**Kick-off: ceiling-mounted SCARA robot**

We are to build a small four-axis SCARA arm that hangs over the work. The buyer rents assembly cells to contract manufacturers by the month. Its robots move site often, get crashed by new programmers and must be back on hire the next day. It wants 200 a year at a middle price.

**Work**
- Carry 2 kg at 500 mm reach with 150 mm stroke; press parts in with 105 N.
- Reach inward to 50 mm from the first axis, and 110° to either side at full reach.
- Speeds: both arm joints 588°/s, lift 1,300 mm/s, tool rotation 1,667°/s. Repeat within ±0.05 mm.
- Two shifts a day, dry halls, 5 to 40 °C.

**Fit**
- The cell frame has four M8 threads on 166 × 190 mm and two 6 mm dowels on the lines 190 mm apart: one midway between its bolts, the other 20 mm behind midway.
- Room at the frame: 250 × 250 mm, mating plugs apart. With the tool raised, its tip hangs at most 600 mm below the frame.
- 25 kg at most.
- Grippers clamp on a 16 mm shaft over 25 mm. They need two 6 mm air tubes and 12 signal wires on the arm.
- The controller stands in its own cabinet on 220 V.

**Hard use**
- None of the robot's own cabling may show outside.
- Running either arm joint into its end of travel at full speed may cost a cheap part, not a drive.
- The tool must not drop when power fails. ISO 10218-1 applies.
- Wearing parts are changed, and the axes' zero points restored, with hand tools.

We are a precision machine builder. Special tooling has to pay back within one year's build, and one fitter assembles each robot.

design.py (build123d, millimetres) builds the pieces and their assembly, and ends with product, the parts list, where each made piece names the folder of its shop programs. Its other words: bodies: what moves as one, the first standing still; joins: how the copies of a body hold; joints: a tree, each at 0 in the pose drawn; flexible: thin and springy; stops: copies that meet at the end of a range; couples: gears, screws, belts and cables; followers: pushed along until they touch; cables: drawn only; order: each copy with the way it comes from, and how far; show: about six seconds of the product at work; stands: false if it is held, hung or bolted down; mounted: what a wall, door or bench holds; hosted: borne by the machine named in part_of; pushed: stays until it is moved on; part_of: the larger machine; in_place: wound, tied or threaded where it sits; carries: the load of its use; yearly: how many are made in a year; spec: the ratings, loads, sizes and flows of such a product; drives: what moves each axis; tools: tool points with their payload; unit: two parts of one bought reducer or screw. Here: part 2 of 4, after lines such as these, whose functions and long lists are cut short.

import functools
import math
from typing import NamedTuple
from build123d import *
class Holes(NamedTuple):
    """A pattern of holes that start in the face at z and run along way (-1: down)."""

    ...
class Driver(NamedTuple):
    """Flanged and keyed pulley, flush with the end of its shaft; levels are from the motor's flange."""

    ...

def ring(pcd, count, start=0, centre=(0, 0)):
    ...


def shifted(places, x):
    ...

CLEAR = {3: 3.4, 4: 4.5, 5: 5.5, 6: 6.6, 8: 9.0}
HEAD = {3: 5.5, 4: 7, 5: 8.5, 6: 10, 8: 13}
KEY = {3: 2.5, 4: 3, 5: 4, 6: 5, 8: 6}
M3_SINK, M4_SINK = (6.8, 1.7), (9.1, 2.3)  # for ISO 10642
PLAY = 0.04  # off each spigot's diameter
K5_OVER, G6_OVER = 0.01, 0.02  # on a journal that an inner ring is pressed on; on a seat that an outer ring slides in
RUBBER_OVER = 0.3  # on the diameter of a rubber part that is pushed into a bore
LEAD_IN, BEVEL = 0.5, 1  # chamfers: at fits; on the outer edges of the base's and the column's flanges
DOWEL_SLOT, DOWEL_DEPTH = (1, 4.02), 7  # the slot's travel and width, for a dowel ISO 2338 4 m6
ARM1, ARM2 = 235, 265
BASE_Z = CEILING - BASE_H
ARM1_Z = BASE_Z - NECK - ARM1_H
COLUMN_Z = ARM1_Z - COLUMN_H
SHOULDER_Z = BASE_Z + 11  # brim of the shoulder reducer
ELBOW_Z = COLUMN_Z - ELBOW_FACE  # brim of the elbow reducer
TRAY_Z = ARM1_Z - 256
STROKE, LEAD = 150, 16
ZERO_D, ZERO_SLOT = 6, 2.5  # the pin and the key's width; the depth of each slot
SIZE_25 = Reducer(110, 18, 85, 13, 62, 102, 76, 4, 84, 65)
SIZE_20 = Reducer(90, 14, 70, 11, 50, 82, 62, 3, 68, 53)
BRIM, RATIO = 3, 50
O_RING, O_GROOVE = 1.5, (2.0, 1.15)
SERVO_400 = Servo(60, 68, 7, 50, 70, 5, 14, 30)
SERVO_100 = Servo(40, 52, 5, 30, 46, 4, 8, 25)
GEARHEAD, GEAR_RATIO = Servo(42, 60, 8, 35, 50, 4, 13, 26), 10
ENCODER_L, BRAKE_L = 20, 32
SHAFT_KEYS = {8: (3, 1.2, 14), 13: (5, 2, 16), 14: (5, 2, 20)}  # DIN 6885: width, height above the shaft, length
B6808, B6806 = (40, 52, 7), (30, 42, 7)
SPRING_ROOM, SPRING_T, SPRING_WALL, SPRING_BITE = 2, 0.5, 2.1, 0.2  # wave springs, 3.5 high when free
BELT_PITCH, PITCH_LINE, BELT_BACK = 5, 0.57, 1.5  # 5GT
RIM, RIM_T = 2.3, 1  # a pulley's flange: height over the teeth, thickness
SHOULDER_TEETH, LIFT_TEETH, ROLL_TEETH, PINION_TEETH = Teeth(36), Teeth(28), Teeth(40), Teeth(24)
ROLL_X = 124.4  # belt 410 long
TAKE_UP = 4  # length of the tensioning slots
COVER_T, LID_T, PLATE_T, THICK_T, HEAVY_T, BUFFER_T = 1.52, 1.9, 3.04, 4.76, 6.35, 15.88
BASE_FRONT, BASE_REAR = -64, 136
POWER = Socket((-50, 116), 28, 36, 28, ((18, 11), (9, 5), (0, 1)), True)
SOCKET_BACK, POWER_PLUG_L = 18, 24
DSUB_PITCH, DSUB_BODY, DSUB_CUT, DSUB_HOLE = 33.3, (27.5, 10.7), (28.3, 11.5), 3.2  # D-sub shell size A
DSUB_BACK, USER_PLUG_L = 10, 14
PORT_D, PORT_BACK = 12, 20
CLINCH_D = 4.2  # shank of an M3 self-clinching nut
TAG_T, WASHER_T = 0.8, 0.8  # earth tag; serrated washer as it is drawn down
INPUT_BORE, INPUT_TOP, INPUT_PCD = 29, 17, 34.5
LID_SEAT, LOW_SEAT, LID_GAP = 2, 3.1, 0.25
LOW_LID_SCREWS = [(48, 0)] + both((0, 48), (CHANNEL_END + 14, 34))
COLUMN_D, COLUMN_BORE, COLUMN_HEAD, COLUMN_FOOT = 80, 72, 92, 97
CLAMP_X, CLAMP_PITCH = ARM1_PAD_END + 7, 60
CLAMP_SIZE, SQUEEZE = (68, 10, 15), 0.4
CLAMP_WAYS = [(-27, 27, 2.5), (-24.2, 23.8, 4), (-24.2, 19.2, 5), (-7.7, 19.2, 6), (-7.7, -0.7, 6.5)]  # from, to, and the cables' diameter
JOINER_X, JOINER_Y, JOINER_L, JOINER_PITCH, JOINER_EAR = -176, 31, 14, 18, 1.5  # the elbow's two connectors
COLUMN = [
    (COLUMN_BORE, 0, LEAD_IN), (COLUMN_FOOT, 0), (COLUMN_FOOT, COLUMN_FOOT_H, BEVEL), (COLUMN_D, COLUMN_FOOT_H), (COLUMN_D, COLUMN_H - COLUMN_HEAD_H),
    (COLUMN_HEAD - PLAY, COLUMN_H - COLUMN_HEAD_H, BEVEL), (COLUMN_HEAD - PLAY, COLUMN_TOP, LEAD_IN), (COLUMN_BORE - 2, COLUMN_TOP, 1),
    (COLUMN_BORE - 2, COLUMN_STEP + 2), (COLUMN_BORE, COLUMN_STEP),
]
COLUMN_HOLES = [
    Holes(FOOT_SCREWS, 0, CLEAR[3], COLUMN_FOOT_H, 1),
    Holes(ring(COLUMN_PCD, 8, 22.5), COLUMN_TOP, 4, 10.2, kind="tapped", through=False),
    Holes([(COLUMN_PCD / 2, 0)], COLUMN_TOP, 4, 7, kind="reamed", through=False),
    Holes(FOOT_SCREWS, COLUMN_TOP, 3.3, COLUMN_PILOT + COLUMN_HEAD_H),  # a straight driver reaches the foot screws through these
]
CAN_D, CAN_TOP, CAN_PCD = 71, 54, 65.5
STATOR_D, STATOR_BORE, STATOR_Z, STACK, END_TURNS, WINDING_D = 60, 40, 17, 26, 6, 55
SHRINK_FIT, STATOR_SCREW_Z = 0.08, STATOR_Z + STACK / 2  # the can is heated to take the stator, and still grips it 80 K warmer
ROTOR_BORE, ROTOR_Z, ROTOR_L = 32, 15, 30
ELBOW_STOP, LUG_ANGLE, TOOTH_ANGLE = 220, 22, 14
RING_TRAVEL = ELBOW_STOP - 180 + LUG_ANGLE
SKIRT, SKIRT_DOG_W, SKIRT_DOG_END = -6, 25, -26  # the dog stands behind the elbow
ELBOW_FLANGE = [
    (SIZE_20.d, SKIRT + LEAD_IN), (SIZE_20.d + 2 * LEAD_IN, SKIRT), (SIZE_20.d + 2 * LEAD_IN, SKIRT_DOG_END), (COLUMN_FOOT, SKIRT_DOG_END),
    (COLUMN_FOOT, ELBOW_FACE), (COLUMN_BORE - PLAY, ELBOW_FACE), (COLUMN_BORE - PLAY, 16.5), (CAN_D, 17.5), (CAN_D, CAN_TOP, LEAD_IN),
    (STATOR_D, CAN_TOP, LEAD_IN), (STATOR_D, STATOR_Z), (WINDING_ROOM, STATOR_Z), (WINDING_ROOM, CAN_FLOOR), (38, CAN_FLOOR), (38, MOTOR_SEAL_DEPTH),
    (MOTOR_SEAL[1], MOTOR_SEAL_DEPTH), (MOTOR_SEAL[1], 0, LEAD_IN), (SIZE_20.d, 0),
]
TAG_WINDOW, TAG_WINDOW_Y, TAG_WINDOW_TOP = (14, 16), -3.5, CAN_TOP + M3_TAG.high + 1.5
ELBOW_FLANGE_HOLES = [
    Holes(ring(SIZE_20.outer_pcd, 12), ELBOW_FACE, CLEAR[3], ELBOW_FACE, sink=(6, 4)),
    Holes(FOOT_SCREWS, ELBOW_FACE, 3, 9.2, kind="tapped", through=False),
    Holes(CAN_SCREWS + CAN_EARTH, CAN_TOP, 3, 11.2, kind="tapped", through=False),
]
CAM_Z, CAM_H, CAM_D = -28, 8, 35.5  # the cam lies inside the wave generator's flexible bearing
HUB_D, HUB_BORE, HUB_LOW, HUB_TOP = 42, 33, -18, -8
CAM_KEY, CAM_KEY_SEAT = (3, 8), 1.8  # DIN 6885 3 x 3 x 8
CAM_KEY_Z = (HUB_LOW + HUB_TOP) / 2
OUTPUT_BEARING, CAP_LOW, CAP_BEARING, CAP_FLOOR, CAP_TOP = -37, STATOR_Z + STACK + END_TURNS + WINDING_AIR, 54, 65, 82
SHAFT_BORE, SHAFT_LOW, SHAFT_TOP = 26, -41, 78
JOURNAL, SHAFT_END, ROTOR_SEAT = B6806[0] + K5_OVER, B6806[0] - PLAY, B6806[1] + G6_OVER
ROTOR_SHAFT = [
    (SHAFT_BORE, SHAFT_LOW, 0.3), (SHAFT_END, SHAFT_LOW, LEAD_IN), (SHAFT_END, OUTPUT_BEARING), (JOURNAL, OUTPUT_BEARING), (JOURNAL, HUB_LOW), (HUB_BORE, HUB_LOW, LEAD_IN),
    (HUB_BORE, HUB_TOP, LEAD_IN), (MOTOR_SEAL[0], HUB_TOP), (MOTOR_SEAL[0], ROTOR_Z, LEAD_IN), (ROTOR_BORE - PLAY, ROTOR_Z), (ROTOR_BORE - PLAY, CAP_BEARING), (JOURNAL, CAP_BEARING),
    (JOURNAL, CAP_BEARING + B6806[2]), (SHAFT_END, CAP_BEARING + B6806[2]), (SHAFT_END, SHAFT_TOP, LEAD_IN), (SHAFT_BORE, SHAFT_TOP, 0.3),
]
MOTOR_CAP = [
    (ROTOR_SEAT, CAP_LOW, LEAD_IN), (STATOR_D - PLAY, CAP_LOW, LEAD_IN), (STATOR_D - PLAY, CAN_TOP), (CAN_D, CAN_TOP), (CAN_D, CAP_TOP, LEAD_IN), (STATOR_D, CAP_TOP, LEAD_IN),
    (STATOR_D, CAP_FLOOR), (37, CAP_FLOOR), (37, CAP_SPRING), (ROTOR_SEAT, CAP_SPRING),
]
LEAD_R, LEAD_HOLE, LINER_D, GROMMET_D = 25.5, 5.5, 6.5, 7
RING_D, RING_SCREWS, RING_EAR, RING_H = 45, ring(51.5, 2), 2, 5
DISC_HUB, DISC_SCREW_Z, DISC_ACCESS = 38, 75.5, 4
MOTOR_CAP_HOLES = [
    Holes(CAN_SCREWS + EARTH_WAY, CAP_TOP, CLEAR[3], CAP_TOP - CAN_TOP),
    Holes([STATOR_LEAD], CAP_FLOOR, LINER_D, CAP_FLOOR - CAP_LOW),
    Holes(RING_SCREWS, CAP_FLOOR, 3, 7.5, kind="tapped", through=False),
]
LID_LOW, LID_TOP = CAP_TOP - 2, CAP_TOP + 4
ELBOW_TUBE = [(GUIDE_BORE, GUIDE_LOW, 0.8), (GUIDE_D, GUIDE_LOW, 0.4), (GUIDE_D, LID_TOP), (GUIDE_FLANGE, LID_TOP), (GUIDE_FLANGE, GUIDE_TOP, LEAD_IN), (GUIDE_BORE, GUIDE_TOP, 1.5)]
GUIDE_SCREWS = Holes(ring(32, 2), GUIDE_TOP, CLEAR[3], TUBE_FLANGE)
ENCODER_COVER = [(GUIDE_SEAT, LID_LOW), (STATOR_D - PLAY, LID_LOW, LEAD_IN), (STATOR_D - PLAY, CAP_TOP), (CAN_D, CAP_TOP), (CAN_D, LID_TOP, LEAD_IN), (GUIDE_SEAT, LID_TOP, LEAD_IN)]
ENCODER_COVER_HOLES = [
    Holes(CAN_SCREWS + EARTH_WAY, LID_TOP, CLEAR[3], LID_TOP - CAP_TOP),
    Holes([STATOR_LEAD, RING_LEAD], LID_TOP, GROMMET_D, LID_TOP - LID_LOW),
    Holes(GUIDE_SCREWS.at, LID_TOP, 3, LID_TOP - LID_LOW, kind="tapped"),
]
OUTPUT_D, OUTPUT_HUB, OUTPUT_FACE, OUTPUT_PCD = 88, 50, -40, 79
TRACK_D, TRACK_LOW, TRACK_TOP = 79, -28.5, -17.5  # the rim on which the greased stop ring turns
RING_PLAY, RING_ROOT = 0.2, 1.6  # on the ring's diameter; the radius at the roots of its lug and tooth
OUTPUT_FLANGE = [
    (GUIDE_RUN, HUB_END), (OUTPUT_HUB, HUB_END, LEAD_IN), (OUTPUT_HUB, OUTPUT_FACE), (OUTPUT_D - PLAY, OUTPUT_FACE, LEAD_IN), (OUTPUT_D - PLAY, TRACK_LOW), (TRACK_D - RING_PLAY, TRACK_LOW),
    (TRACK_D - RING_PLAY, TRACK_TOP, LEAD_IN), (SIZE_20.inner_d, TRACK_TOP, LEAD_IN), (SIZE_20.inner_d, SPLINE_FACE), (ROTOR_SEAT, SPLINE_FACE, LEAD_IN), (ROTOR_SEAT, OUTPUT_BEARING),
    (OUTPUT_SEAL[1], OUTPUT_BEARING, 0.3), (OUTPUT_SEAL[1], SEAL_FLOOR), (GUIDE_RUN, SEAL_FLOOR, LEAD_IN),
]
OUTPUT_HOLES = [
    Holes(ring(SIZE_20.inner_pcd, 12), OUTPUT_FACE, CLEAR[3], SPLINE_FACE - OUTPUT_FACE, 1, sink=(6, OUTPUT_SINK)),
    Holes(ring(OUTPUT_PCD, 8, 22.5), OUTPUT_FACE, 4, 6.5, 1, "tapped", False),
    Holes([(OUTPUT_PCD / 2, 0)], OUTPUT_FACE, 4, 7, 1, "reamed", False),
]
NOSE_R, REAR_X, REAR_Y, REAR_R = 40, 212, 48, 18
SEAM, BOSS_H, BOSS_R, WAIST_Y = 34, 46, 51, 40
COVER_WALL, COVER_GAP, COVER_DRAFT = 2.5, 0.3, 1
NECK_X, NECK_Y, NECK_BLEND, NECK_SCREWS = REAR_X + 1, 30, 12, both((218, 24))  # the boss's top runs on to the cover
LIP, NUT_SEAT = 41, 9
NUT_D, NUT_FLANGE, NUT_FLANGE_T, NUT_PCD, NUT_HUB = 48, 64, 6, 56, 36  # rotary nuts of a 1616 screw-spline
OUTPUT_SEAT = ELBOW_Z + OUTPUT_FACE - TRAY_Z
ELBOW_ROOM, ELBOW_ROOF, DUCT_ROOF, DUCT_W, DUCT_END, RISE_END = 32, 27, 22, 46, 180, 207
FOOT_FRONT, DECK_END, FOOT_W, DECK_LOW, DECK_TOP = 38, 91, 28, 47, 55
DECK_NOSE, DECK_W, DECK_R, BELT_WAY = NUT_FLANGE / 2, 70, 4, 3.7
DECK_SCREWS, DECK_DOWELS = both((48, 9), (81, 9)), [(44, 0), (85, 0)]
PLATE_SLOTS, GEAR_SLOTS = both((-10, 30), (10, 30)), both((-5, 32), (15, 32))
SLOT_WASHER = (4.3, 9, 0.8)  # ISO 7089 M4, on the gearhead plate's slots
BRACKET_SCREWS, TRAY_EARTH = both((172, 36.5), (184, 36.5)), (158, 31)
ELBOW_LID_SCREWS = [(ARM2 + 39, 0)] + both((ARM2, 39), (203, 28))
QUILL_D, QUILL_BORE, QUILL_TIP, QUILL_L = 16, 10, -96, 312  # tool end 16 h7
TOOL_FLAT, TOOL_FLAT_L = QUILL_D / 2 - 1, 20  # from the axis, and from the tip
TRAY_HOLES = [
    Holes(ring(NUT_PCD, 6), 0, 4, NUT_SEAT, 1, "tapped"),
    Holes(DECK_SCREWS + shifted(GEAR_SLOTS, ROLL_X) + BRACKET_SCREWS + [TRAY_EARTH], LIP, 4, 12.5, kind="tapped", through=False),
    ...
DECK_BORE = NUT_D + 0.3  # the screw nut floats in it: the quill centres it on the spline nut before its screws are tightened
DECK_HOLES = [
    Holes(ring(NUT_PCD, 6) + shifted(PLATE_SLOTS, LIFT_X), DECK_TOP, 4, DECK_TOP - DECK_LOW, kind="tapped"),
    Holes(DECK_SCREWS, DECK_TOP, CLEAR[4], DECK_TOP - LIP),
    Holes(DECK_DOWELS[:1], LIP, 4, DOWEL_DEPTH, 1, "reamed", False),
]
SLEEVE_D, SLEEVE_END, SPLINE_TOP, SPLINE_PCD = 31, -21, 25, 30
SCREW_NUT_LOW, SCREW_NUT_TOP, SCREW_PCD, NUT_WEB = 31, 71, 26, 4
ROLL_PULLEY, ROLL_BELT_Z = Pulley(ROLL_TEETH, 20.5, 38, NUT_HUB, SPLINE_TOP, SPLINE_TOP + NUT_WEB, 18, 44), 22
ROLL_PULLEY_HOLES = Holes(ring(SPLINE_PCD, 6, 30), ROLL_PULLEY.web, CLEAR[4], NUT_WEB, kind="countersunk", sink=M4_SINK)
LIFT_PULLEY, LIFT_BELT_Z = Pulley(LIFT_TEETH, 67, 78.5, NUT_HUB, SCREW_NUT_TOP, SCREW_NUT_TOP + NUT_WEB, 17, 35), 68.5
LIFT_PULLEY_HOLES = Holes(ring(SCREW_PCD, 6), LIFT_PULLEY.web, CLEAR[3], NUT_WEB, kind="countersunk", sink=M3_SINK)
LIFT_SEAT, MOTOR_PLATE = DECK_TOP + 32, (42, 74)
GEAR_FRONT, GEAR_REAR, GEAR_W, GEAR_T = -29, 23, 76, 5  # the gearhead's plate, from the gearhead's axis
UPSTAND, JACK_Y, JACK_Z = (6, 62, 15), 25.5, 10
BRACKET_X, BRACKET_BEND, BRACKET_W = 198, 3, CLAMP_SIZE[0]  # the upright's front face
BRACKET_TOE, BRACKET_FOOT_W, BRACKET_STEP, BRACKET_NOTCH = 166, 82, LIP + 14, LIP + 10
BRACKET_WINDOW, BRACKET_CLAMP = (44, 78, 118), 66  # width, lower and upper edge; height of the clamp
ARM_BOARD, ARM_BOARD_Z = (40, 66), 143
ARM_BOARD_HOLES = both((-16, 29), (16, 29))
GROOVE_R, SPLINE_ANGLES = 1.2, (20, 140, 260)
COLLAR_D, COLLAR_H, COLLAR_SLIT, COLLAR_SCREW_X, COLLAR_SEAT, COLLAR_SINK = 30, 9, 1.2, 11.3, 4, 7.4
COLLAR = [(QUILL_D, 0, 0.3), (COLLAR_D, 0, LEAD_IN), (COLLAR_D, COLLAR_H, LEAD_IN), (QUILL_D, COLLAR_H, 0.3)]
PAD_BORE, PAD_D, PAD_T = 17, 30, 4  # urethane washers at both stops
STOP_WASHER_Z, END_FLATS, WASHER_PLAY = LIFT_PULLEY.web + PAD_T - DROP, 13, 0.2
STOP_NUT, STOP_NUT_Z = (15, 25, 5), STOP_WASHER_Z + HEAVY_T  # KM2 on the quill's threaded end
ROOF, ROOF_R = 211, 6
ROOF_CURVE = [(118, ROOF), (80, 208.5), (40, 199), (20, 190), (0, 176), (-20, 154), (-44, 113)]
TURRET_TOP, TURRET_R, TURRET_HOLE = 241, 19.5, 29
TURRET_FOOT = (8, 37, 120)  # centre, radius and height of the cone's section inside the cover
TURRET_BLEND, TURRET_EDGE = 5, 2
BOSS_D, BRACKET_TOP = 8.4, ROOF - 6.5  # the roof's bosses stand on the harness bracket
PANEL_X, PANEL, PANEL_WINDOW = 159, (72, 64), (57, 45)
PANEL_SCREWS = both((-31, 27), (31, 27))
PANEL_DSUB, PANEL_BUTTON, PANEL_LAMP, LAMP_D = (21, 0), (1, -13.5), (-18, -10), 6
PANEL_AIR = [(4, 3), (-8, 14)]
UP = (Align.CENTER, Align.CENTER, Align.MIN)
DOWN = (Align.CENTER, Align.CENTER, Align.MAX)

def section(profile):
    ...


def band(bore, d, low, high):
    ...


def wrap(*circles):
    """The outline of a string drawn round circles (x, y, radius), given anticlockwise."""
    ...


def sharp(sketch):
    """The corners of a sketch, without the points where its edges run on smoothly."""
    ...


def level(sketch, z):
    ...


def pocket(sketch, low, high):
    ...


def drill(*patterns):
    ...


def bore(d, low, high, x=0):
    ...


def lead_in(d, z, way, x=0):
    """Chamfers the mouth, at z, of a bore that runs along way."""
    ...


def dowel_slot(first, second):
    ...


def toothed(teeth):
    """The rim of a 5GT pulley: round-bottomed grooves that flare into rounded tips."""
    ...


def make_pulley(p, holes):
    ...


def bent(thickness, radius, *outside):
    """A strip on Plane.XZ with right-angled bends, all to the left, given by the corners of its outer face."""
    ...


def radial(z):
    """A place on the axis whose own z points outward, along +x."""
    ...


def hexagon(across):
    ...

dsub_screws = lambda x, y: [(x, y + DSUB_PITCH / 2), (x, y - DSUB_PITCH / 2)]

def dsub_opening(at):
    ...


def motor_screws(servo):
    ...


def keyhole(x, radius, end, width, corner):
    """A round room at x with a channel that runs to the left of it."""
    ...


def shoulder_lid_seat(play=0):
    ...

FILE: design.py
def lid_sinks(screws):
    return Holes(screws, 0, CLEAR[3], PLATE_T, 1, "countersunk", sink=M3_SINK)


def make_shoulder_lid():
    with BuildPart() as lid:
        extrude(shoulder_lid_seat(LID_GAP), amount=PLATE_T)
        drill(lid_sinks(LOW_LID_SCREWS))
    return lid.part


CLAMP_SCREWS = Holes(ring(CLAMP_PITCH, 2), CLAMP_SIZE[2], CLEAR[3], CLAMP_SIZE[2])


def clamp_plan():
    with BuildSketch() as sketch:
        RectangleRounded(*CLAMP_SIZE[:2], 2)
    return sketch.sketch


def make_harness_clamp():
    with BuildPart() as clamp:
        extrude(clamp_plan(), amount=CLAMP_SIZE[2])
        for left, right, d in CLAMP_WAYS:
            with Locations(((left + right) / 2, 0)):
                Box(right - left, CLAMP_SIZE[1], d - SQUEEZE, align=UP, mode=Mode.SUBTRACT)
        drill(CLAMP_SCREWS)
    return clamp.part


# ---------------------------------------------------------------- column and elbow drive
def make_column():
    with BuildPart() as column:
        revolve(section(COLUMN), Axis.Z)
        drill(*COLUMN_HOLES)
    return column.part


def skirt_dog():
    with BuildSketch() as sketch:
        with Locations((SIZE_20.d / 2, 0)):
            Rectangle(8, SKIRT_DOG_W)
    return sketch.sketch


def zero_slot(x=0):
    with BuildSketch() as sketch:
        with Locations((x + (OUTPUT_D / 2 + BOSS_R) / 2, 0)):
            Rectangle(14, ZERO_D)
    return sketch.sketch


def make_elbow_flange():
    with BuildPart() as flange:
        revolve(section(ELBOW_FLANGE), Axis.Z)
        with BuildSketch(Plane.XY.offset(SKIRT_DOG_END)):
            Circle(COLUMN_FOOT)
            add(skirt_dog(), mode=Mode.SUBTRACT)
        extrude(amount=SKIRT - SKIRT_DOG_END, mode=Mode.SUBTRACT)
        pocket(zero_slot(), SKIRT_DOG_END, SKIRT_DOG_END + ZERO_SLOT)
        drill(*ELBOW_FLANGE_HOLES)
        with Locations(radial(STATOR_SCREW_Z)):  # for the set screw that keys the stator
            Cylinder(2, CAN_D, align=UP, mode=Mode.SUBTRACT)
    return flange.part


def key_plan():
    with BuildSketch() as sketch:
        SlotOverall(CAM_KEY[1], CAM_KEY[0], rotation=90)
    return sketch.sketch


KEY_SEAT = Plane((HUB_BORE / 2 - CAM_KEY_SEAT, 0, CAM_KEY_Z), (0, 1, 0), (1, 0, 0))


def make_rotor_shaft():
    with BuildPart() as shaft:
        revolve(section(ROTOR_SHAFT), Axis.Z)
        extrude(KEY_SEAT * key_plan(), amount=CAM_KEY[0], mode=Mode.SUBTRACT)
    return shaft.part


def tag_window():
    with BuildSketch() as sketch:
        with Locations((-CAN_D / 2, TAG_WINDOW_Y)):
            RectangleRounded(*TAG_WINDOW, 3.5)
    return sketch.sketch


def make_motor_cap():
    with BuildPart() as cap:
        revolve(section(MOTOR_CAP), Axis.Z)
        pocket(tag_window(), CAP_LOW, TAG_WINDOW_TOP)
        drill(*MOTOR_CAP_HOLES)
        with Locations(radial(DISC_SCREW_Z)):  # a key reaches the code disc's set screw through this
            Cylinder(DISC_ACCESS / 2, CAN_D, align=UP, mode=Mode.SUBTRACT)
    return cap.part


def make_encoder_cover():
    with BuildPart() as cover:
        revolve(section(ENCODER_COVER), Axis.Z)
        drill(*ENCODER_COVER_HOLES)
    return cover.part


def make_elbow_tube():
    with BuildPart() as tube:
        revolve(section(ELBOW_TUBE), Axis.Z)
        drill(GUIDE_SCREWS)
    return tube.part


def sector(inside, outside, angle):
    """A part of a ring between two diameters, which faces the second arm."""
    with BuildSketch() as sketch:
        with BuildLine():
            arcs = [CenterArc((0, 0), d / 2, 180 - angle / 2, angle) for d in (inside, outside)]
            for t in (0, 1):
                Line(arcs[0] @ t, arcs[1] @ t)
        make_face()
    return sketch.sketch


def tooth_way():
    half, outside = RING_TRAVEL + TOOTH_ANGLE / 2, 2 * BOSS_R
    with BuildSketch() as sketch:
        add(sector(SIZE_20.inner_d - 8, outside, 2 * half))
        for side in (1, -1):  # the track's ends are bevelled to clear the tooth's roots
            places = [ring(d, 1, 180 + side * angle)[0] for d, angle in ((TRACK_D - 2 * RING_ROOT, half), (outside, half + 14), (outside, half))]
            Polygon(*places[::-side], align=None)
    return sketch.sketch


def make_output_flange():
    with BuildPart() as flange:
        revolve(section(OUTPUT_FLANGE), Axis.Z)
        pocket(tooth_way(), TRACK_LOW, TRACK_TOP)
        drill(*OUTPUT_HOLES)
    return flange.part


def stop_ring_plan():
    """The lug's flanks lean, so that each lies flat on a side of the dog."""
    lean = math.radians(LUG_ANGLE)
    root = SKIRT_DOG_W / 2 / math.sin(lean)
    with BuildSketch() as sketch:
        Polygon((-root, 0), (-COLUMN_FOOT, (COLUMN_FOOT - root) * math.tan(lean)), (-COLUMN_FOOT, (root - COLUMN_FOOT) * math.tan(lean)), align=None)
        Circle(COLUMN_FOOT / 2, mode=Mode.INTERSECT)
        Circle(OUTPUT_D / 2)
        Circle(TRACK_D / 2, mode=Mode.SUBTRACT)
        add(sector(SIZE_20.inner_d + 1, OUTPUT_D - 1, TOOTH_ANGLE))
        fillet([v for v in sharp(sketch) if TRACK_D - 1 < 2 * Vector(v).length < OUTPUT_D + 1], RING_ROOT)
    return sketch.sketch


def make_stop_ring():
    with BuildPart() as stop_ring:
        extrude(stop_ring_plan(), amount=TRACK_TOP - TRACK_LOW, dir=(0, 0, 1))
    return stop_ring.part


# ---------------------------------------------------------------- second arm
def arm2_plan(inset=0):
    x, y = REAR_X - REAR_R, REAR_Y - REAR_R
    return wrap((0, 0, NOSE_R - inset), (x, -y, REAR_R - inset), (x, y, REAR_R - inset))


def boss_plan():
    with BuildSketch() as sketch:
        with Locations((ARM2, 0)):
            Circle(BOSS_R)
        with Locations(((NECK_X + ARM2) / 2, 0)):
            RectangleRounded(ARM2 - NECK_X, 2 * NECK_Y, 3)
        fillet(sharp(sketch), NECK_BLEND)
    return sketch.sketch


def tray_plan():
    with BuildSketch() as sketch:
        add(arm2_plan())
        add(wrap((REAR_X - REAR_R, 0, WAIST_Y - 4), (ARM2, 0, BOSS_R)))
        fillet([v for v in sharp(sketch) if REAR_X - REAR_R < v.X < REAR_X], 7)
    return sketch.sketch


def belt_room():
    nose, corner = (0, 0, DECK_NOSE + BELT_WAY), 14
    y = DECK_W / 2 + BELT_WAY - corner
    with BuildSketch() as sketch:
        add(wrap(nose, (DECK_END - DECK_R, -y, corner), (DECK_END - DECK_R, y, corner)))
        add(wrap(nose, (ROLL_X, 0, 26)))
    return sketch.sketch


def deck_foot():
    with BuildSketch() as sketch:
        with Locations(((FOOT_FRONT + DECK_END) / 2, 0)):
            RectangleRounded(DECK_END - FOOT_FRONT, FOOT_W, 4)
    return sketch.sketch


def riser_room():
    with BuildSketch() as sketch:
        with Locations(((DUCT_END + RISE_END) / 2, 0)):
            RectangleRounded(RISE_END - DUCT_END, DUCT_W, 7)
    return sketch.sketch


def duct_room():
    return keyhole(ARM2, ELBOW_ROOM, DUCT_END, DUCT_W, 7)


def elbow_lid_seat(play=0):
    return keyhole(ARM2, 45 - play, DUCT_END - 4 + play, DUCT_W + 20 - 2 * play, 7 - play)


def make_tray():
    with BuildPart() as tray:
        extrude(tray_plan(), amount=SEAM)
        extrude(arm2_plan(COVER_WALL + COVER_GAP), amount=LIP)
        extrude(level(boss_plan(), SEAM), amount=BOSS_H - SEAM)
        pocket(belt_room(), NUT_SEAT, LIP)
        extrude(deck_foot(), amount=LIP)
        pocket(riser_room(), DUCT_ROOF, LIP)
        pocket(elbow_lid_seat(), 0, LOW_SEAT)
        pocket(duct_room(), 0, DUCT_ROOF)
        bore(NUT_D, 0, NUT_SEAT)
        bore(2 * ELBOW_ROOM - 2, 0, ELBOW_ROOF, ARM2)
        bore(OUTPUT_HUB + 1, 0, BOSS_H, ARM2)
        bore(OUTPUT_D, OUTPUT_SEAT, BOSS_H, ARM2)
        pocket(zero_slot(ARM2), BOSS_H - ZERO_SLOT, BOSS_H)
        lead_in(NUT_D, NUT_SEAT, -1)
        lead_in(OUTPUT_D, BOSS_H, -1, ARM2)
        drill(*TRAY_HOLES)
    return tray.part


def make_elbow_lid():
    with BuildPart() as lid:
        extrude(elbow_lid_seat(LID_GAP), amount=PLATE_T)
        drill(lid_sinks(ELBOW_LID_SCREWS))
    return lid.part


def deck_plan():
    x, y = DECK_END - DECK_R, DECK_W / 2 - DECK_R
    return wrap((0, 0, DECK_NOSE), (x, -y, DECK_R), (x, y, DECK_R))


def make_nut_bracket():
    with BuildPart() as deck:
        extrude(level(deck_plan(), DECK_LOW), amount=DECK_TOP - DECK_LOW, dir=(0, 0, 1))
        extrude(level(deck_foot(), LIP), amount=DECK_LOW - LIP, dir=(0, 0, 1))
        bore(DECK_BORE, DECK_LOW, DECK_TOP)
        lead_in(DECK_BORE, DECK_TOP, -1)
        drill(*DECK_HOLES)
        pocket(dowel_slot(*DECK_DOWELS), LIP, LIP + DOWEL_DEPTH)
    return deck.part


def make_roll_pulley():
    return make_pulley(ROLL_PULLEY, ROLL_PULLEY_HOLES)


def make_lift_pulley():
    return make_pulley(LIFT_PULLEY, LIFT_PULLEY_HOLES)


def slots(places):
    with BuildSketch() as sketch:
        with Locations(*places):
            SlotCenterToCenter(TAKE_UP, CLEAR[4])
    return sketch.sketch


MOTOR_PLATE_THREADS = Holes(motor_screws(SERVO_100), THICK_T, SERVO_100.screw, THICK_T, kind="tapped")


def motor_plate_plan():
    with BuildSketch() as sketch:
        RectangleRounded(*MOTOR_PLATE, 3)
        Circle(SERVO_100.pilot / 2 + 0.15, mode=Mode.SUBTRACT)  # pilot of a 40 mm servo flange
        add(slots(PLATE_SLOTS), mode=Mode.SUBTRACT)  # the lift motor is drawn back with a spring balance until its belt has 40 N a span
    return sketch.sketch


def make_motor_plate():
    with BuildPart() as plate:
        extrude(motor_plate_plan(), amount=THICK_T)
        drill(MOTOR_PLATE_THREADS)
    return plate.part


GEAR_HOLES = Holes(motor_screws(GEARHEAD), 0, CLEAR[4], GEAR_T, 1, "countersunk", sink=M4_SINK)


def gear_plate_plan():
    with BuildSketch() as sketch:
        with Locations(((GEAR_FRONT + GEAR_REAR) / 2, 0)):
            RectangleRounded(GEAR_REAR - GEAR_FRONT, GEAR_W, 4)
    return sketch.sketch


def upstand_plan():
    with BuildSketch() as sketch:
        with Locations((GEAR_FRONT + UPSTAND[0] / 2, 0)):
            RectangleRounded(*UPSTAND[:2], 1)
    return sketch.sketch


# Two jack screws in the upstand push the plate off the nut bracket until the roll belt has 250 N a span; at 15 N m the belt pulls 470 N.
def make_gearhead_plate():
    with BuildPart() as plate:
        extrude(gear_plate_plan(), amount=GEAR_T)
        extrude(upstand_plan(), amount=UPSTAND[2])
        bore(GEARHEAD.pilot, 0, GEAR_T)  # pilot of a 42 mm gearhead
        lead_in(GEARHEAD.pilot, GEAR_T, -1)
        pocket(slots(GEAR_SLOTS), 0, GEAR_T)
        drill(GEAR_HOLES)
        with Locations(Plane.YZ.offset(GEAR_FRONT)), Locations((JACK_Y, JACK_Z), (-JACK_Y, JACK_Z)):
            Cylinder(2, UPSTAND[0], align=UP, mode=Mode.SUBTRACT)
    return plate.part


# The bracket's upright carries the harness clamp and the arm board; its top flange takes the four screws that hold user panel and cover.
BRACKET_BACK, BRACKET_NOSE = BRACKET_X + PLATE_T, PANEL_X - PANEL[0] / 2
BRACKET_THREADS = [(side * CLAMP_PITCH / 2, BRACKET_CLAMP) for side in (1, -1)] + [(y, ARM_BOARD_Z - x) for x, y in ARM_BOARD_HOLES]  # as (y, z)
COVER_THREADS = Holes(shifted(PANEL_SCREWS, PANEL_X), BRACKET_TOP, 3, PLATE_T, kind="tapped")


def panel_window():
    with BuildSketch() as sketch:
        with Locations((PANEL_X, 0)):
            RectangleRounded(*PANEL_WINDOW, 4)
    return sketch.sketch


def make_harness_bracket():
    width, low, high = BRACKET_WINDOW
    with BuildPart() as bracket:
        extrude(bent(PLATE_T, BRACKET_BEND, (BRACKET_TOE, LIP), (BRACKET_BACK, LIP), (BRACKET_BACK, BRACKET_TOP), (BRACKET_NOSE, BRACKET_TOP)), amount=BRACKET_FOOT_W / 2, both=True)
        with BuildSketch(Plane.YZ.offset(BRACKET_BACK)):
            with Locations((0, BRACKET_NOTCH)):
                Rectangle(DUCT_W, BRACKET_NOTCH, align=(Align.CENTER, Align.MAX))
            with Locations(*[(side * (BRACKET_W + DUCT_W) / 2, BRACKET_STEP) for side in (1, -1)]):
                Rectangle(DUCT_W, ROOF, align=(Align.CENTER, Align.MIN))
            with Locations((0, (low + high) / 2)):
                RectangleRounded(width, high - low, 4)
            with Locations(*BRACKET_THREADS):
                Circle(1.5)
        extrude(amount=BRACKET_NOSE - BRACKET_BACK, mode=Mode.SUBTRACT)
        pocket(panel_window(), BRACKET_TOP - PLATE_T, BRACKET_TOP)
        drill(COVER_THREADS, Holes(BRACKET_SCREWS, LIP + PLATE_T, CLEAR[4], PLATE_T))
    return bracket.part


def make_stop_collar():
    with BuildPart() as collar:
        revolve(section(COLLAR), Axis.Z)
        Box(COLLAR_D, COLLAR_SLIT, COLLAR_H, align=(Align.MIN, Align.CENTER, Align.MIN), mode=Mode.SUBTRACT)
        with Locations(Location((COLLAR_SCREW_X, 0, COLLAR_H / 2), (90, 0, 0))):
            Cylinder(2, COLLAR_D, align=DOWN, mode=Mode.SUBTRACT)
            Cylinder(CLEAR[4] / 2, COLLAR_D, align=UP, mode=Mode.SUBTRACT)
            with Locations((0, 0, COLLAR_SEAT)):
                Cylinder(COLLAR_SINK / 2, COLLAR_D, align=UP, mode=Mode.SUBTRACT)
    return collar.part


def stop_washer_plan():
    with BuildSketch() as way:
        Circle((STOP_NUT[0] + WASHER_PLAY) / 2)
        Rectangle(QUILL_D, END_FLATS + WASHER_PLAY, mode=Mode.INTERSECT)
    with BuildSketch() as sketch:
        Circle(STOP_NUT[1] / 2)
        add(way.sketch, mode=Mode.SUBTRACT)
    return sketch.sketch


def make_stop_washer():
    with BuildPart() as washer:
        extrude(stop_washer_plan(), amount=HEAVY_T)
    return washer.part

def roof_section(inset):
    """The side view of the cover, drawn in by inset."""
    outer = Edge.make_spline([Vector(x, z) for x, z in ROOF_CURVE], [Vector(-1, 0), Vector(-1, -2).normalized()])
    places = [outer.position_at(k / 12) + outer.tangent_at(k / 12).rotate(Axis.Z, 90) * inset for k in range(13)]
    with BuildSketch(Plane.XZ) as sketch:
        with BuildLine():
            Spline(*places, tangents=[outer.tangent_at(0), outer.tangent_at(1)])
            Polyline(places[-1], (places[-1].X, 0), (ARM2, 0), (ARM2, ROOF - inset), places[0])
        make_face()
    return sketch.sketch


@functools.cache
def cover_body(inset):
    x, radius, z = TURRET_FOOT
    top = TURRET_TOP - inset
    with BuildPart() as body:
        extrude(level(arm2_plan(inset), SEAM), amount=TURRET_TOP - SEAM, taper=COVER_DRAFT)
        extrude(roof_section(inset), amount=REAR_X, both=True, mode=Mode.INTERSECT)
        fillet([e for e in body.edges() if e.bounding_box().min.Z > SEAM + 1 and abs(e.center().Y) + abs(e.center().X - ROOF_CURVE[0][0]) > 1], ROOF_R - inset)
        with BuildSketch(Plane.XY.offset(z)):
            with Locations((x, 0)):
                Circle(radius - inset)
        with BuildSketch(Plane.XY.offset(top)):
            Circle(TURRET_R - inset + inset * (radius - TURRET_R) / (TURRET_TOP - z))
        loft(ruled=True)
        cone = [f for f in body.faces() if f.bounding_box().max.Z > top - 1 and f.geom_type != GeomType.PLANE][0]
        fillet([e for e in cone.edges() if e.bounding_box().max.Z < top - 10], TURRET_BLEND + inset)
        fillet(body.faces().sort_by(Axis.Z)[-1].edges(), max(TURRET_EDGE - inset, 1))
    return body.part


def cover_bosses():
    root, tip = ROOF - COVER_WALL, BRACKET_TOP
    with BuildPart() as boss:
        revolve(section([(0, tip), (BOSS_D - 0.4, tip), (BOSS_D, root), (BOSS_D + 3, root), (BOSS_D + 3, root + 1), (0, root + 1)]), Axis.Z)
        fillet([e for e in boss.edges().filter_by(GeomType.CIRCLE) if abs(e.radius - BOSS_D / 2) < 0.01], 1)
    with BuildPart() as bosses:
        with Locations(*shifted(PANEL_SCREWS, PANEL_X)):
            add(boss.part)
    return bosses.part


def cover_openings():
    with BuildPart() as openings:
        with Locations((0, 0, TURRET_TOP)):
            Cylinder(TURRET_HOLE / 2, COVER_WALL, align=DOWN)
        extrude(level(panel_window(), ROOF), amount=-COVER_WALL)
        with Locations(*[(x, y, ROOF) for x, y in COVER_THREADS.at]):
            Cylinder(CLEAR[3] / 2, ROOF - BRACKET_TOP, align=DOWN)
    return openings.part


def make_cover():
    with BuildPart() as cover:
        add(cover_body(0))
        add(cover_body(COVER_WALL), mode=Mode.SUBTRACT)
        add(cover_bosses())
        add(cover_openings(), mode=Mode.SUBTRACT)
    return cover.part


def panel_plan():
    with BuildSketch() as sketch:
        RectangleRounded(*PANEL, 4)
        with Locations(*PANEL_SCREWS):
            Circle(CLEAR[3] / 2, mode=Mode.SUBTRACT)
        with Locations(PANEL_BUTTON, *PANEL_AIR):
            Circle(PORT_D / 2 + 0.25, mode=Mode.SUBTRACT)
        with Locations(PANEL_LAMP):
            Circle(LAMP_D / 2 + 0.1, mode=Mode.SUBTRACT)
        add(dsub_opening(PANEL_DSUB), mode=Mode.SUBTRACT)
    return sketch.sketch


def make_user_panel():
    with BuildPart() as panel:
        extrude(panel_plan(), amount=COVER_T)
    return panel.part


# ---------------------------------------------------------------- bought parts
def turned(profile, *holes):
    with BuildPart() as part:
        revolve(section(profile), Axis.Z)
        drill(*holes)
    return part.part


@functools.cache
def make_screw(standard, d, length):
    shank = [(0, -length), (d, -length, 0.12 * d), (d, 0)]
    with BuildPart() as screw:
        if standard == "ISO4762":
            revolve(section(shank + [(HEAD[d], 0), (HEAD[d], d, 0.09 * d), (0, d)]), Axis.Z)
            pocket(hexagon(KEY[d]), 0.45 * d, d)
        elif standard == "ISO7045":
            across, high = {3: (5.6, 2.4), 4: (8, 3.1)}[d]
            revolve(section(shank + [(across, 0), (across, high), (0, high)]), Axis.Z)
            fillet(screw.edges().sort_by(Axis.Z)[-1], 0.55 * high)
            with Locations((0, 0, high)):
                for turn in (0, 90):
                    Box(0.55 * across, 0.12 * across, 0.55 * high, align=DOWN, rotation=(0, 0, turn), mode=Mode.SUBTRACT)
        elif standard == "ISO10642":
            revolve(section(shank[:2] + [(d, -0.62 * d), (2.24 * d, 0), (0, 0)]), Axis.Z)
            pocket(hexagon(KEY[d] - 0.5), -0.37 * d, 0)
        else:
            revolve(section(shank + [(0, 0)]), Axis.Z)
            pocket(hexagon(d / 2), -d / 2, 0)
    return screw.part


def make_pin(d, length):
    return turned([(0, 0), (d, 0, 0.1 * d), (d, length, 0.1 * d), (0, length)])


def ball_track(size, play=0):
    land, middle = size[0] + 0.32 * (size[1] - size[0]) + play, size[2] / 2
    return [(land, 0), (land, middle - 1.5 - play), (land + 4, middle - 1 - play), (land + 4, middle + 1 + play), (land, middle + 1.5 + play), (land, size[2])]


def make_inner_ring(size):
    return turned([(size[0], 0), *ball_track(size), (size[0], size[2])])


def make_outer_ring(size):
    return turned([(size[1], 0, 0.3), (size[1], size[2], 0.3), *reversed(ball_track(size, 0.06))])


def make_lip_seal(size):
    shaft, d, w = size
    rim, lip = d + RUBBER_OVER, shaft - RUBBER_OVER
    return turned([(shaft + 1.5, 0), (rim, 0, 0.3), (rim, w), (d - 2.4, w), (d - 2.4, 1.2), (shaft + 3.5, 1.2), (shaft + 2.5, w - 0.4), (shaft + 0.8, w - 0.4), (lip, w - 1.2)])


def make_o_ring(inside):
    with BuildPart() as o_ring:
        Torus((inside + O_RING) / 2, O_RING / 2)
    return o_ring.part


def make_wave_spring(bearing):
    """Four waves on the bearing's outer ring, whose face is at z = 0."""
    swing, turns = (SPRING_ROOM + SPRING_BITE - SPRING_T) / 2, [math.tau * k / 32 for k in range(32)]
    wave = lambda r: Edge.make_spline([Vector(r * math.cos(t), r * math.sin(t), swing * (1 + math.cos(4 * t)) - SPRING_BITE / 2) for t in turns], periodic=True)
    outside = bearing[1] / 2 - 0.2
    with BuildPart() as spring:
        extrude(Face.make_surface_from_curves(wave(outside - SPRING_WALL), wave(outside)), amount=SPRING_T, dir=(0, 0, 1))
    return spring.part


def make_cam_key():
    with BuildPart() as key:
        extrude(key_plan(), amount=CAM_KEY[0])
    return key.part


def make_spacer(d, length, stud, depth):
    with BuildPart() as spacer:
        extrude(hexagon({3: 5.5, 4: 7}[d]), amount=length)
        Cylinder(d / 2, stud, align=DOWN)
        bore(d, length - depth, length)
    return spacer.part


def o_ring_groove(inside, z, way):
    low, high = sorted((z, z + way * O_GROOVE[1]))
    revolve(section(band(inside + O_RING - O_GROOVE[0], inside + O_RING + O_GROOVE[0], low, high)), Axis.Z, mode=Mode.SUBTRACT)


def outer_threads(g):
    return Holes(ring(g.outer_pcd, 12), -BRIM, g.screw, g.ring_h - 2)


def inner_threads(g):
    return Holes(ring(g.inner_pcd, 12), -BRIM - 1 - g.ring_h, g.screw, g.ring_h - 2, 1)


def spline_face(g):
    return -BRIM - 1 - g.ring_h - g.spline_h


def make_bearing_outer(g):
    middle, inside = -BRIM - g.ring_h / 2, g.inner_d + 0.1
    seam = [(g.d, middle - 0.4), (g.d - 0.8, middle), (g.d, middle + 0.4)]  # between the ring's two halves
    return turned([(inside, -BRIM - g.ring_h), (g.d, -BRIM - g.ring_h, LEAD_IN), *seam, (g.d, -BRIM), (inside, -BRIM), (inside, middle + 3), (inside + 6, middle), (inside, middle - 3)], outer_threads(g))


def make_bearing_inner(g):
    middle, low = -BRIM - g.ring_h / 2, -BRIM - 1 - g.ring_h
    return turned([(g.cup_d + 3, low), (g.inner_d, low), (g.inner_d, middle - 3), (g.inner_d + 6, middle), (g.inner_d, middle + 3), (g.inner_d, -BRIM - 1), (g.cup_d + 3, -BRIM - 1)], inner_threads(g))


def make_flexspline(g):
    low, inside, hub = spline_face(g) + 1, g.cup_d - 0.8, g.brim_o_ring - 4
    with BuildPart() as cup:
        revolve(section([(inside, low), (g.cup_d, low), (g.cup_d, -BRIM), (g.d, -BRIM), (g.d, 0, 0.3), (hub, 0), (hub, 0.5 - BRIM), (inside, 0.5 - BRIM)]), Axis.Z)
        o_ring_groove(g.brim_o_ring, 0, -1)
        drill(Holes(ring(g.outer_pcd, 12), 0, CLEAR[g.screw], BRIM))
    return cup.part


def make_circular_spline(g):
    low = spline_face(g)
    with BuildPart() as spline:
        revolve(section([(g.cup_d + 0.1, low), (g.inner_d, low, 0.3), (g.inner_d, low + g.spline_h), (g.cup_d + 0.1, low + g.spline_h)]), Axis.Z)
        o_ring_groove(g.spline_o_ring, low, 1)
        drill(Holes(ring(g.inner_pcd, 12), low, CLEAR[g.screw], g.spline_h, 1))
    return spline.part


INPUT_THREADS = Holes(ring(INPUT_PCD, 6), INPUT_TOP, 3, 7)


def flexible_bearing(cam, d, low, high):
    """Rows round a wave generator's thin ball bearing, from its bore out and back; the balls lie between the two rings."""
    inner, outer = cam + 3, d - 3
    return [(inner, low), (inner, low + 1), (outer, low + 1), (outer, low), (d, low), (d, high), (outer, high), (outer, high - 1), (inner, high - 1), (inner, high)]


def make_shoulder_wave_generator():
    low, seat, track, shoulder, width = spline_face(SIZE_25) + 1, B6808[0] + K5_OVER, B6808[0] - PLAY, 43.5, B6808[2]
    lower = [(INPUT_BORE, low - 14), (track, low - 14, LEAD_IN), (track, low - 2 - width), (seat, low - 2 - width), (seat, low - 2), (shoulder, low - 2), (shoulder, low)]
    upper = [(shoulder, low + 9), (shoulder, 0), (seat, 0), (seat, width), (track, width), (track, INPUT_TOP, LEAD_IN), (INPUT_BORE, INPUT_TOP)]
    return turned(lower + flexible_bearing(45, SIZE_25.cup_d - 0.9, low, low + 9) + upper, INPUT_THREADS)


def make_elbow_wave_generator():
    """Its hub is bored and keywayed by the reducer's maker; it is centred on the journal, between the shaft's shoulder and the lower bearing."""
    inside, low, high = JOURNAL + G6_OVER, OUTPUT_BEARING + B6806[2], CAM_Z + CAM_H
    hub = [(CAM_D, high), (CAM_D, high + 0.5), (HUB_D, high + 0.5), (HUB_D, HUB_TOP), (HUB_BORE + 0.3, HUB_TOP, LEAD_IN), (HUB_BORE + 0.3, HUB_LOW - 0.6), (inside, HUB_LOW - 0.6)]
    with BuildPart() as generator:
        revolve(section([(inside, low), (33, low), (33, CAM_Z)] + flexible_bearing(CAM_D, SIZE_20.cup_d - 0.9, CAM_Z, high) + hub), Axis.Z)
        with Locations((0, 0, HUB_LOW)):
            Box(KEY_SEAT.origin.X + CAM_KEY[0] + 0.2, CAM_KEY[0], HUB_TOP - HUB_LOW, align=(Align.MIN, Align.CENTER, Align.MIN), mode=Mode.SUBTRACT)
    return generator.part


def make_stator():
    low, high, d, inside = STATOR_Z, STATOR_Z + STACK, STATOR_D + SHRINK_FIT, STATOR_BORE + 3
    with BuildPart() as stator:
        revolve(section([(inside, low - END_TURNS), (WINDING_D, low - END_TURNS, 1), (WINDING_D, low), (d, low), (d, high), (WINDING_D, high), (WINDING_D, high + END_TURNS, 1),
                         (inside, high + END_TURNS), (inside, high), (STATOR_BORE, high), (STATOR_BORE, low), (inside, low)]), Axis.Z)
        with Locations((STATOR_D / 2 - FLAT, 0, low)):
            Box(2, STATOR_D, STACK, align=(Align.MIN, Align.CENTER, Align.MIN), mode=Mode.SUBTRACT)
    return stator.part


def make_rotor():
    return turned(band(ROTOR_BORE, STATOR_BORE - 1, ROTOR_Z, ROTOR_Z + ROTOR_L))


def make_ring_encoder():
    with BuildPart() as encoder:
        with BuildSketch(Plane.XY.offset(CAP_FLOOR)):
            SlotCenterToCenter(2 * RING_SCREWS[0][0], 7)
        extrude(amount=RING_EAR)
        with Locations((0, 0, CAP_FLOOR)):
            Cylinder(RING_D / 2, RING_H, align=UP)
            Box(8, LEAD_R + 3, RING_H, align=(Align.CENTER, Align.MIN, Align.MIN))
        bore(36, CAP_FLOOR, CAP_FLOOR + RING_H)
        drill(Holes(RING_SCREWS, CAP_FLOOR + RING_EAR, CLEAR[3], RING_EAR))
    return encoder.part


def make_code_disc():
    """Its hub stands on the bearing's inner ring, which sets the air gap."""
    low, z, inside = CAP_BEARING + B6806[2], CAP_FLOOR + RING_H + 1, B6806[0]
    with BuildPart() as disc:
        revolve(section([(inside, low), (33.5, low), (33.5, z), (RING_D - 1, z), (RING_D - 1, z + 2), (DISC_HUB, z + 2), (DISC_HUB, SHAFT_TOP), (inside, SHAFT_TOP)]), Axis.Z)
        with Locations(radial(DISC_SCREW_Z)):
            Cylinder(1.5, DISC_HUB, align=UP, mode=Mode.SUBTRACT)
    return disc.part


PLUG, POWER_PLUG_Z, FLAT = (11, 9, 13), 41, 0.5


def servo_plan(s):
    with BuildSketch() as sketch:
        Rectangle(s.side, s.side)
        with Locations(*ring(s.pcd + 8, 4, 45)):
            RectangleRounded(HEAD[s.screw] + 6.6, HEAD[s.screw] + 6.6, HEAD[s.screw] / 2, mode=Mode.SUBTRACT)
    return sketch.sketch


def make_motor(s):
    with BuildPart() as motor:
        with BuildSketch():
            RectangleRounded(s.side, s.side, 3)
        extrude(amount=s.flange)
        extrude(level(servo_plan(s), s.flange), amount=s.length - s.flange)
        Cylinder(s.pilot / 2, 2.5, align=DOWN)
        with Locations((0, -(s.side + PLUG[1]) / 2, POWER_PLUG_Z)):
            Box(*PLUG)
        bore(s.shaft_d + 0.1, -3, s.length)
        bore(s.side / 2 + 0.6, 11.9, s.length - 7.9)
        drill(Holes(motor_screws(s), s.flange, CLEAR[s.screw], s.flange))
    return motor.part


def keyed_shaft(s, top):
    """A shaft with a key on one side and a flat for the set screw on the other."""
    width, proud, length = SHAFT_KEYS[s.shaft_d]
    revolve(section([(0, -s.shaft_l), (s.shaft_d, -s.shaft_l, 0.4), (s.shaft_d, top), (0, top)]), Axis.Z)
    with Locations((s.shaft_d / 2 - FLAT, 0, -s.shaft_l)):
        Box(2, s.shaft_d, s.shaft_l - 3.5, align=(Align.MIN, Align.CENTER, Align.MIN), mode=Mode.SUBTRACT)
    with Locations((-s.shaft_d / 2 - proud, 0, 2 - s.shaft_l)):
        Box(width, width, length, align=(Align.MIN, Align.CENTER, Align.MIN))


def make_motor_rotor(s, brake=0):
    with BuildPart() as rotor:
        keyed_shaft(s, s.length + brake + 8)
        with Locations((0, 0, 12)):
            Cylinder(s.side / 4, s.length - 20, align=UP)
        if brake:
            with Locations((0, 0, s.length + 6)):
                Cylinder(14, 3, align=UP)
    return rotor.part


def make_motor_encoder(s, brake=0, turn=0):
    """turn: where its plug stands, from the side of the motor's plug."""
    z = s.length + brake
    with BuildPart() as encoder:
        extrude(level(servo_plan(s), z), amount=ENCODER_L)
        with Locations(Rot(0, 0, turn)), Locations((0, -(s.side + PLUG[1]) / 2, z + ENCODER_L / 2)):
            Box(*PLUG)
        bore(s.side * 0.7, z, z + ENCODER_L - 3)
    return encoder.part


GEAR_INPUT = GEARHEAD.length - SERVO_100.shaft_l  # the end of the motor's shaft, which carries the sun wheel
GEAR_THREADS = [Holes(GEAR_HOLES.at, 0, 4, 8, 1), Holes(motor_screws(SERVO_100), GEARHEAD.length, 4, 8)]


def make_gearhead():
    g = GEARHEAD
    with BuildPart() as case:
        Cylinder(g.side / 2 - 0.5, g.length, align=UP)
        with BuildSketch(Plane.XY, Plane.XY.offset(g.length - 2 * g.flange)):
            RectangleRounded(g.side, g.side, 3)
        extrude(amount=2 * g.flange)
        Cylinder((g.pilot - PLAY) / 2, GEAR_T + 0.5, align=DOWN)
        bore(g.shaft_d + 0.1, -GEAR_T - 0.5, g.length)
        bore(g.side - 12, g.flange - 0.1, GEAR_INPUT - 0.4)
        bore(SERVO_100.pilot + PLAY, g.length - 3, g.length)
        drill(*GEAR_THREADS)
    return case.part


def make_gearhead_output():
    with BuildPart() as carrier:
        keyed_shaft(GEARHEAD, GEARHEAD.flange)
        with Locations((0, 0, GEARHEAD.flange)):
            Cylinder(GEARHEAD.side / 2 - 6.05, GEAR_INPUT - 0.5 - GEARHEAD.flange, align=UP)
    return carrier.part


def make_brake(s):
    with BuildPart() as brake:
        extrude(level(servo_plan(s), s.length), amount=BRAKE_L)
        with Locations((0, -(s.side + PLUG[1]) / 2, s.length + BRAKE_L / 2)):
            Box(*PLUG)
        bore(s.shaft_d + 1, s.length, s.length + BRAKE_L)
        bore(29, s.length + 5.8, s.length + 9.2)
    return brake.part


SHOULDER_DRIVER = Driver(SHOULDER_TEETH, SERVO_400, -24.5, -8.5, 26, -30, -27.75, (3, 6))
LIFT_DRIVER = Driver(LIFT_TEETH, SERVO_100, -24, -13.5, 20, -5.5, -9, (3, 6))
ROLL_DRIVER = Driver(PINION_TEETH, GEARHEAD, -25, -8, 20, -7, -16, (4, 8))  # its set screw lies under a groove


def make_motor_pulley(p):
    shaft, (width, proud, _) = p.servo.shaft_d, SHAFT_KEYS[p.servo.shaft_d]
    low, high = min(p.hub_end, p.low - RIM_T), max(p.hub_end, p.high + RIM_T)
    with BuildPart() as pulley:
        extrude(level(toothed(p.teeth), p.low), amount=p.high - p.low, dir=(0, 0, 1))
        with Locations((0, 0, p.low - RIM_T), (0, 0, p.high)):
            Cylinder(p.teeth.d / 2 + RIM, RIM_T, align=UP)
        with Locations((0, 0, low)):
            Cylinder(p.hub / 2, high - low, align=UP)
            Box(shaft / 2 + proud + 0.3, width, high - low, align=(Align.MAX, Align.CENTER, Align.MIN), mode=Mode.SUBTRACT)
        bore(shaft, low, high)
        with Locations(radial(p.set_z)):
            Cylinder(p.set_screw[0] / 2, p.teeth.d, align=UP, mode=Mode.SUBTRACT)
    return pulley.part


def make_belt(first, second, span, width):
    with BuildPart() as belt:
        extrude(wrap((0, 0, first.d / 2 + BELT_BACK), (span, 0, second.d / 2 + BELT_BACK)), amount=width)
        pocket(wrap((0, 0, first.d / 2), (span, 0, second.d / 2)), 0, width)
    return belt.part


QUILL_SHOULDER = STOP_WASHER_Z - QUILL_TIP


def make_quill():
    radius = QUILL_D / 2
    with BuildPart() as quill:
        revolve(section([(QUILL_BORE, 0), (QUILL_D, 0, LEAD_IN), (QUILL_D, QUILL_SHOULDER), (STOP_NUT[0], QUILL_SHOULDER), (STOP_NUT[0], QUILL_L, LEAD_IN), (QUILL_BORE, QUILL_L)]), Axis.Z)
        with Locations((0, TOOL_FLAT, 0)):
            Box(QUILL_D, 2, TOOL_FLAT_L, align=(Align.CENTER, Align.MIN, Align.MIN), mode=Mode.SUBTRACT)
        with Locations((0, 0, QUILL_SHOULDER)), PolarLocations(END_FLATS / 2, 2, 90):
            Box(2, QUILL_D, QUILL_L - QUILL_SHOULDER, align=(Align.MIN, Align.CENTER, Align.MIN), mode=Mode.SUBTRACT)
        with BuildSketch(Plane.XZ) as track:
            with Locations((radius + 0.25, 0)):
                Circle(GROOVE_R + 0.2)
        turn = sweep(track.sketch, Helix(LEAD, LEAD, radius, mode=Mode.PRIVATE), is_frenet=True, mode=Mode.PRIVATE)
        for k in range(int(QUILL_SHOULDER // LEAD)):
            add(Pos(0, 0, 5 + k * LEAD) * Rot(0, 0, 170) * turn, mode=Mode.SUBTRACT)
        drill(*[Holes(ring(QUILL_D + 0.8, 1, angle), QUILL_L, 2 * GROOVE_R, QUILL_L) for angle in SPLINE_ANGLES])
    return quill.part


def make_stop_nut():
    thread_d, d, high = STOP_NUT
    with BuildPart() as nut:
        revolve(section([(thread_d, 0), (d, 0), (d, high, 1.5), (thread_d, high)]), Axis.Z)
        with PolarLocations(d / 2, 4):
            Box(4, 4, high, align=UP, mode=Mode.SUBTRACT)
    return nut.part


def make_stop_pad():
    return turned(band(PAD_BORE, PAD_D, 0, PAD_T))


def make_pulley_pad():
    return turned(band(PAD_BORE, LIFT_PULLEY.recess + RUBBER_OVER, 0, PAD_T))


SPLINE_THREADS = Holes(ROLL_PULLEY_HOLES.at, SPLINE_TOP, 4, 8)
SCREW_THREADS = Holes(LIFT_PULLEY_HOLES.at, SCREW_NUT_TOP, 3, 8)


def race(inside, seat):
    return [(inside, seat - 8), (inside + 5, seat - 5.5), (inside + 5, seat - 2.5), (inside, seat)]


def make_nut_housing(seat):
    inside = NUT_HUB + 0.1
    rows = [(inside, seat - 15), (NUT_D, seat - 15, 0.3), (NUT_D, seat), (NUT_FLANGE, seat), (NUT_FLANGE, seat + NUT_FLANGE_T), (inside, seat + NUT_FLANGE_T)]
    return turned(rows + race(inside, seat)[::-1], Holes(ring(NUT_PCD, 6), seat + NUT_FLANGE_T, CLEAR[4], NUT_FLANGE_T))


def nut_section(low, seat, high):
    inside = QUILL_D + 0.06
    return [(inside, low), (SLEEVE_D, low, LEAD_IN), (SLEEVE_D, seat - 15), (NUT_HUB, seat - 15), *race(NUT_HUB, seat), (NUT_HUB, high, 0.3), (inside, high)]


def make_spline_nut():
    with BuildPart() as nut:
        revolve(section(nut_section(SLEEVE_END, NUT_SEAT, SPLINE_TOP)), Axis.Z)
        with Locations(*[(*ring(QUILL_D + 0.8, 1, angle)[0], SLEEVE_END + 4) for angle in SPLINE_ANGLES]):
            Cylinder(GROOVE_R - 0.03, SPLINE_TOP - SLEEVE_END - 8, align=UP)  # the rows of balls
        drill(SPLINE_THREADS)
    return nut.part


def make_screw_nut():
    return turned(nut_section(SCREW_NUT_LOW, DECK_TOP, SCREW_NUT_TOP), SCREW_THREADS)


def make_round_socket(s):
    with BuildPart() as socket:
        with BuildSketch():
            RectangleRounded(s.flange, s.flange, 3)
            with GridLocations(s.pitch, s.pitch, 2, 2):
                Circle(CLEAR[3] / 2, mode=Mode.SUBTRACT)
        extrude(amount=2)
        revolve(section([(0, -SOCKET_BACK), (s.d, -SOCKET_BACK), (s.d, 16, LEAD_IN), (0, 16)]), Axis.Z)
        bore(s.d - 4, 7, 16)
        with Locations((0, s.d / 2 - 2.4, 7)):
            Box(2, 1.6, 8, align=UP)
        with Locations(*[(x, y, 7) for pcd, count in s.contacts for x, y in ring(pcd, count)]):
            Cylinder(0.75, 6 if s.male else 4, align=UP if s.male else DOWN, mode=Mode.ADD if s.male else Mode.SUBTRACT)
    return socket.part


def make_power_plug():
    """The harness's plug on the back of the power socket, with its coupling ring."""
    front, back = -SOCKET_BACK, -SOCKET_BACK - POWER_PLUG_L
    return turned([(0, front), (POWER.d, front, LEAD_IN), (POWER.d, front - 12, LEAD_IN), (POWER.d - 4, front - 12), (POWER.d - 4, back, 1), (0, back)])


def make_d_sub():
    with BuildPart() as socket:
        with BuildSketch():
            RectangleRounded(12.5, 39.2, 1)
            with Locations(*dsub_screws(0, 0)):
                Circle(DSUB_HOLE / 2, mode=Mode.SUBTRACT)
        extrude(amount=0.8)
        extrude(wrap((-1.5, -9.8, 2.5), (1.5, -9, 2.5), (1.5, 9, 2.5), (-1.5, 9.8, 2.5)), amount=5.5)
        with BuildSketch():
            RectangleRounded(DSUB_BODY[1], DSUB_BODY[0], 2.5)
        extrude(amount=-DSUB_BACK)
        drill(Holes([(2 * row, 2.3 * (k - (count - 1) / 2)) for row, count in ((-1, 9), (0, 9), (1, 8)) for k in range(count)], 5.5, 0.9, 3))
    return socket.part


def make_user_plug():
    with BuildPart() as plug:
        with BuildSketch(Plane.XY.offset(-DSUB_BACK)):
            RectangleRounded(DSUB_BODY[1] - 1, DSUB_BODY[0] - 1, 2)
        extrude(amount=-USER_PLUG_L)
    return plug.part


def make_joiner_socket(size):
    with BuildPart() as socket:
        with BuildSketch():
            SlotCenterToCenter(JOINER_PITCH, 6, rotation=90)
        extrude(amount=JOINER_EAR)
        Box(JOINER_L, *size, align=UP)
        with Locations((-JOINER_L / 2, 0, 1)):
            Box(8, size[0] - 2, size[1] - 2, align=(Align.MIN, Align.CENTER, Align.MIN), mode=Mode.SUBTRACT)
        drill(Holes(ring(JOINER_PITCH, 2, 90), JOINER_EAR, CLEAR[3], JOINER_EAR))
    return socket.part


def make_joiner_plug(size):
    with BuildPart() as plug:
        with Locations((-JOINER_L, 0, 0.5)):
            Box(JOINER_L, size[0], size[1] - 0.5, align=UP)
        with Locations((-JOINER_L / 2, 0, 1)):
            Box(8, size[0] - 2, size[1] - 2, align=(Align.MIN, Align.CENTER, Align.MIN))
    return plug.part


def make_air_port():
    return turned([(6, -PORT_BACK), (PORT_D, -PORT_BACK, 0.4), (PORT_D, 0), (15, 0), (15, 1.2), (10, 1.2), (10, 2.2), (6, 2.2)])


def make_button():
    return turned([(0, -PORT_BACK), (PORT_D, -PORT_BACK, 0.4), (PORT_D, 0), (14, 0), (14, 1.5, LEAD_IN), (9, 1.5), (9, 2), (0, 2)])


def make_lamp():
    return turned([(0, -12), (LAMP_D, -12, 0.4), (LAMP_D, 0), (8, 0), (8, 1.5, 0.8), (0, 1.5)])


def make_nut(d, across, high):
    with BuildPart() as nut:
        extrude(hexagon(across), amount=high)
        bore(d, 0, high)
    return nut.part


def make_clinch_nut():
    return turned([(3, -0.9), (CLINCH_D, -0.9), (CLINCH_D, 0), (6.3, 0), (6.3, 1.5), (3, 1.5)])


def make_earth_stud():
    return turned([(0, 0), (4, 0), (4, 10, 0.48), (0, 10)])


def make_grommet():
    return turned([(LEAD_HOLE, LID_LOW - 1), (8.2, LID_LOW - 1), (8.2, LID_LOW), (GROMMET_D, LID_LOW), (GROMMET_D, LID_TOP), (9, LID_TOP), (9, LID_TOP + 1.2, 0.4), (LEAD_HOLE, LID_TOP + 1.2)])


def make_lead_sleeve():
    return turned(band(LEAD_HOLE, LINER_D + RUBBER_OVER, CAP_LOW, CAP_FLOOR))


def make_slot_washer():
    return turned(band(*SLOT_WASHER[:2], 0, SLOT_WASHER[2]))


def make_earth_washer(t):
    with BuildPart() as washer:
        with BuildSketch():
            Circle(t.d / 2)
            Circle(t.screw / 2 + 0.15, mode=Mode.SUBTRACT)
            with PolarLocations(t.d / 2, 10):
                Rectangle(t.d / 5, 0.5, mode=Mode.SUBTRACT)
        extrude(amount=WASHER_T)
    return washer.part


def make_earth_tag(t):
    with BuildPart() as tag:
        with BuildSketch():
            add(wrap((0, 0, t.d / 2), (t.reach, 0, t.barrel / 2 + 0.2)))
            Circle(t.screw / 2 + 0.15, mode=Mode.SUBTRACT)
        extrude(amount=TAG_T)
        with Locations((t.reach, 0, 0)):
            Cylinder(t.barrel / 2, t.high, align=UP)
    return tag.part


# ---------------------------------------------------------------- where things sit
QUILL_X = -ARM1 - ARM2
BASE, SHOULDER, FIRST = Pos(0, 0, BASE_Z), Pos(0, 0, SHOULDER_Z), Pos(0, 0, ARM1_Z)
FOOT, ELBOW, TRAY = Pos(-ARM1, 0, COLUMN_Z), Pos(-ARM1, 0, ELBOW_Z), Pos(QUILL_X, 0, TRAY_Z)
FRONT = Plane((BASE_FRONT, 0, BASE_Z), (0, -1, 0), (-1, 0, 0)).location
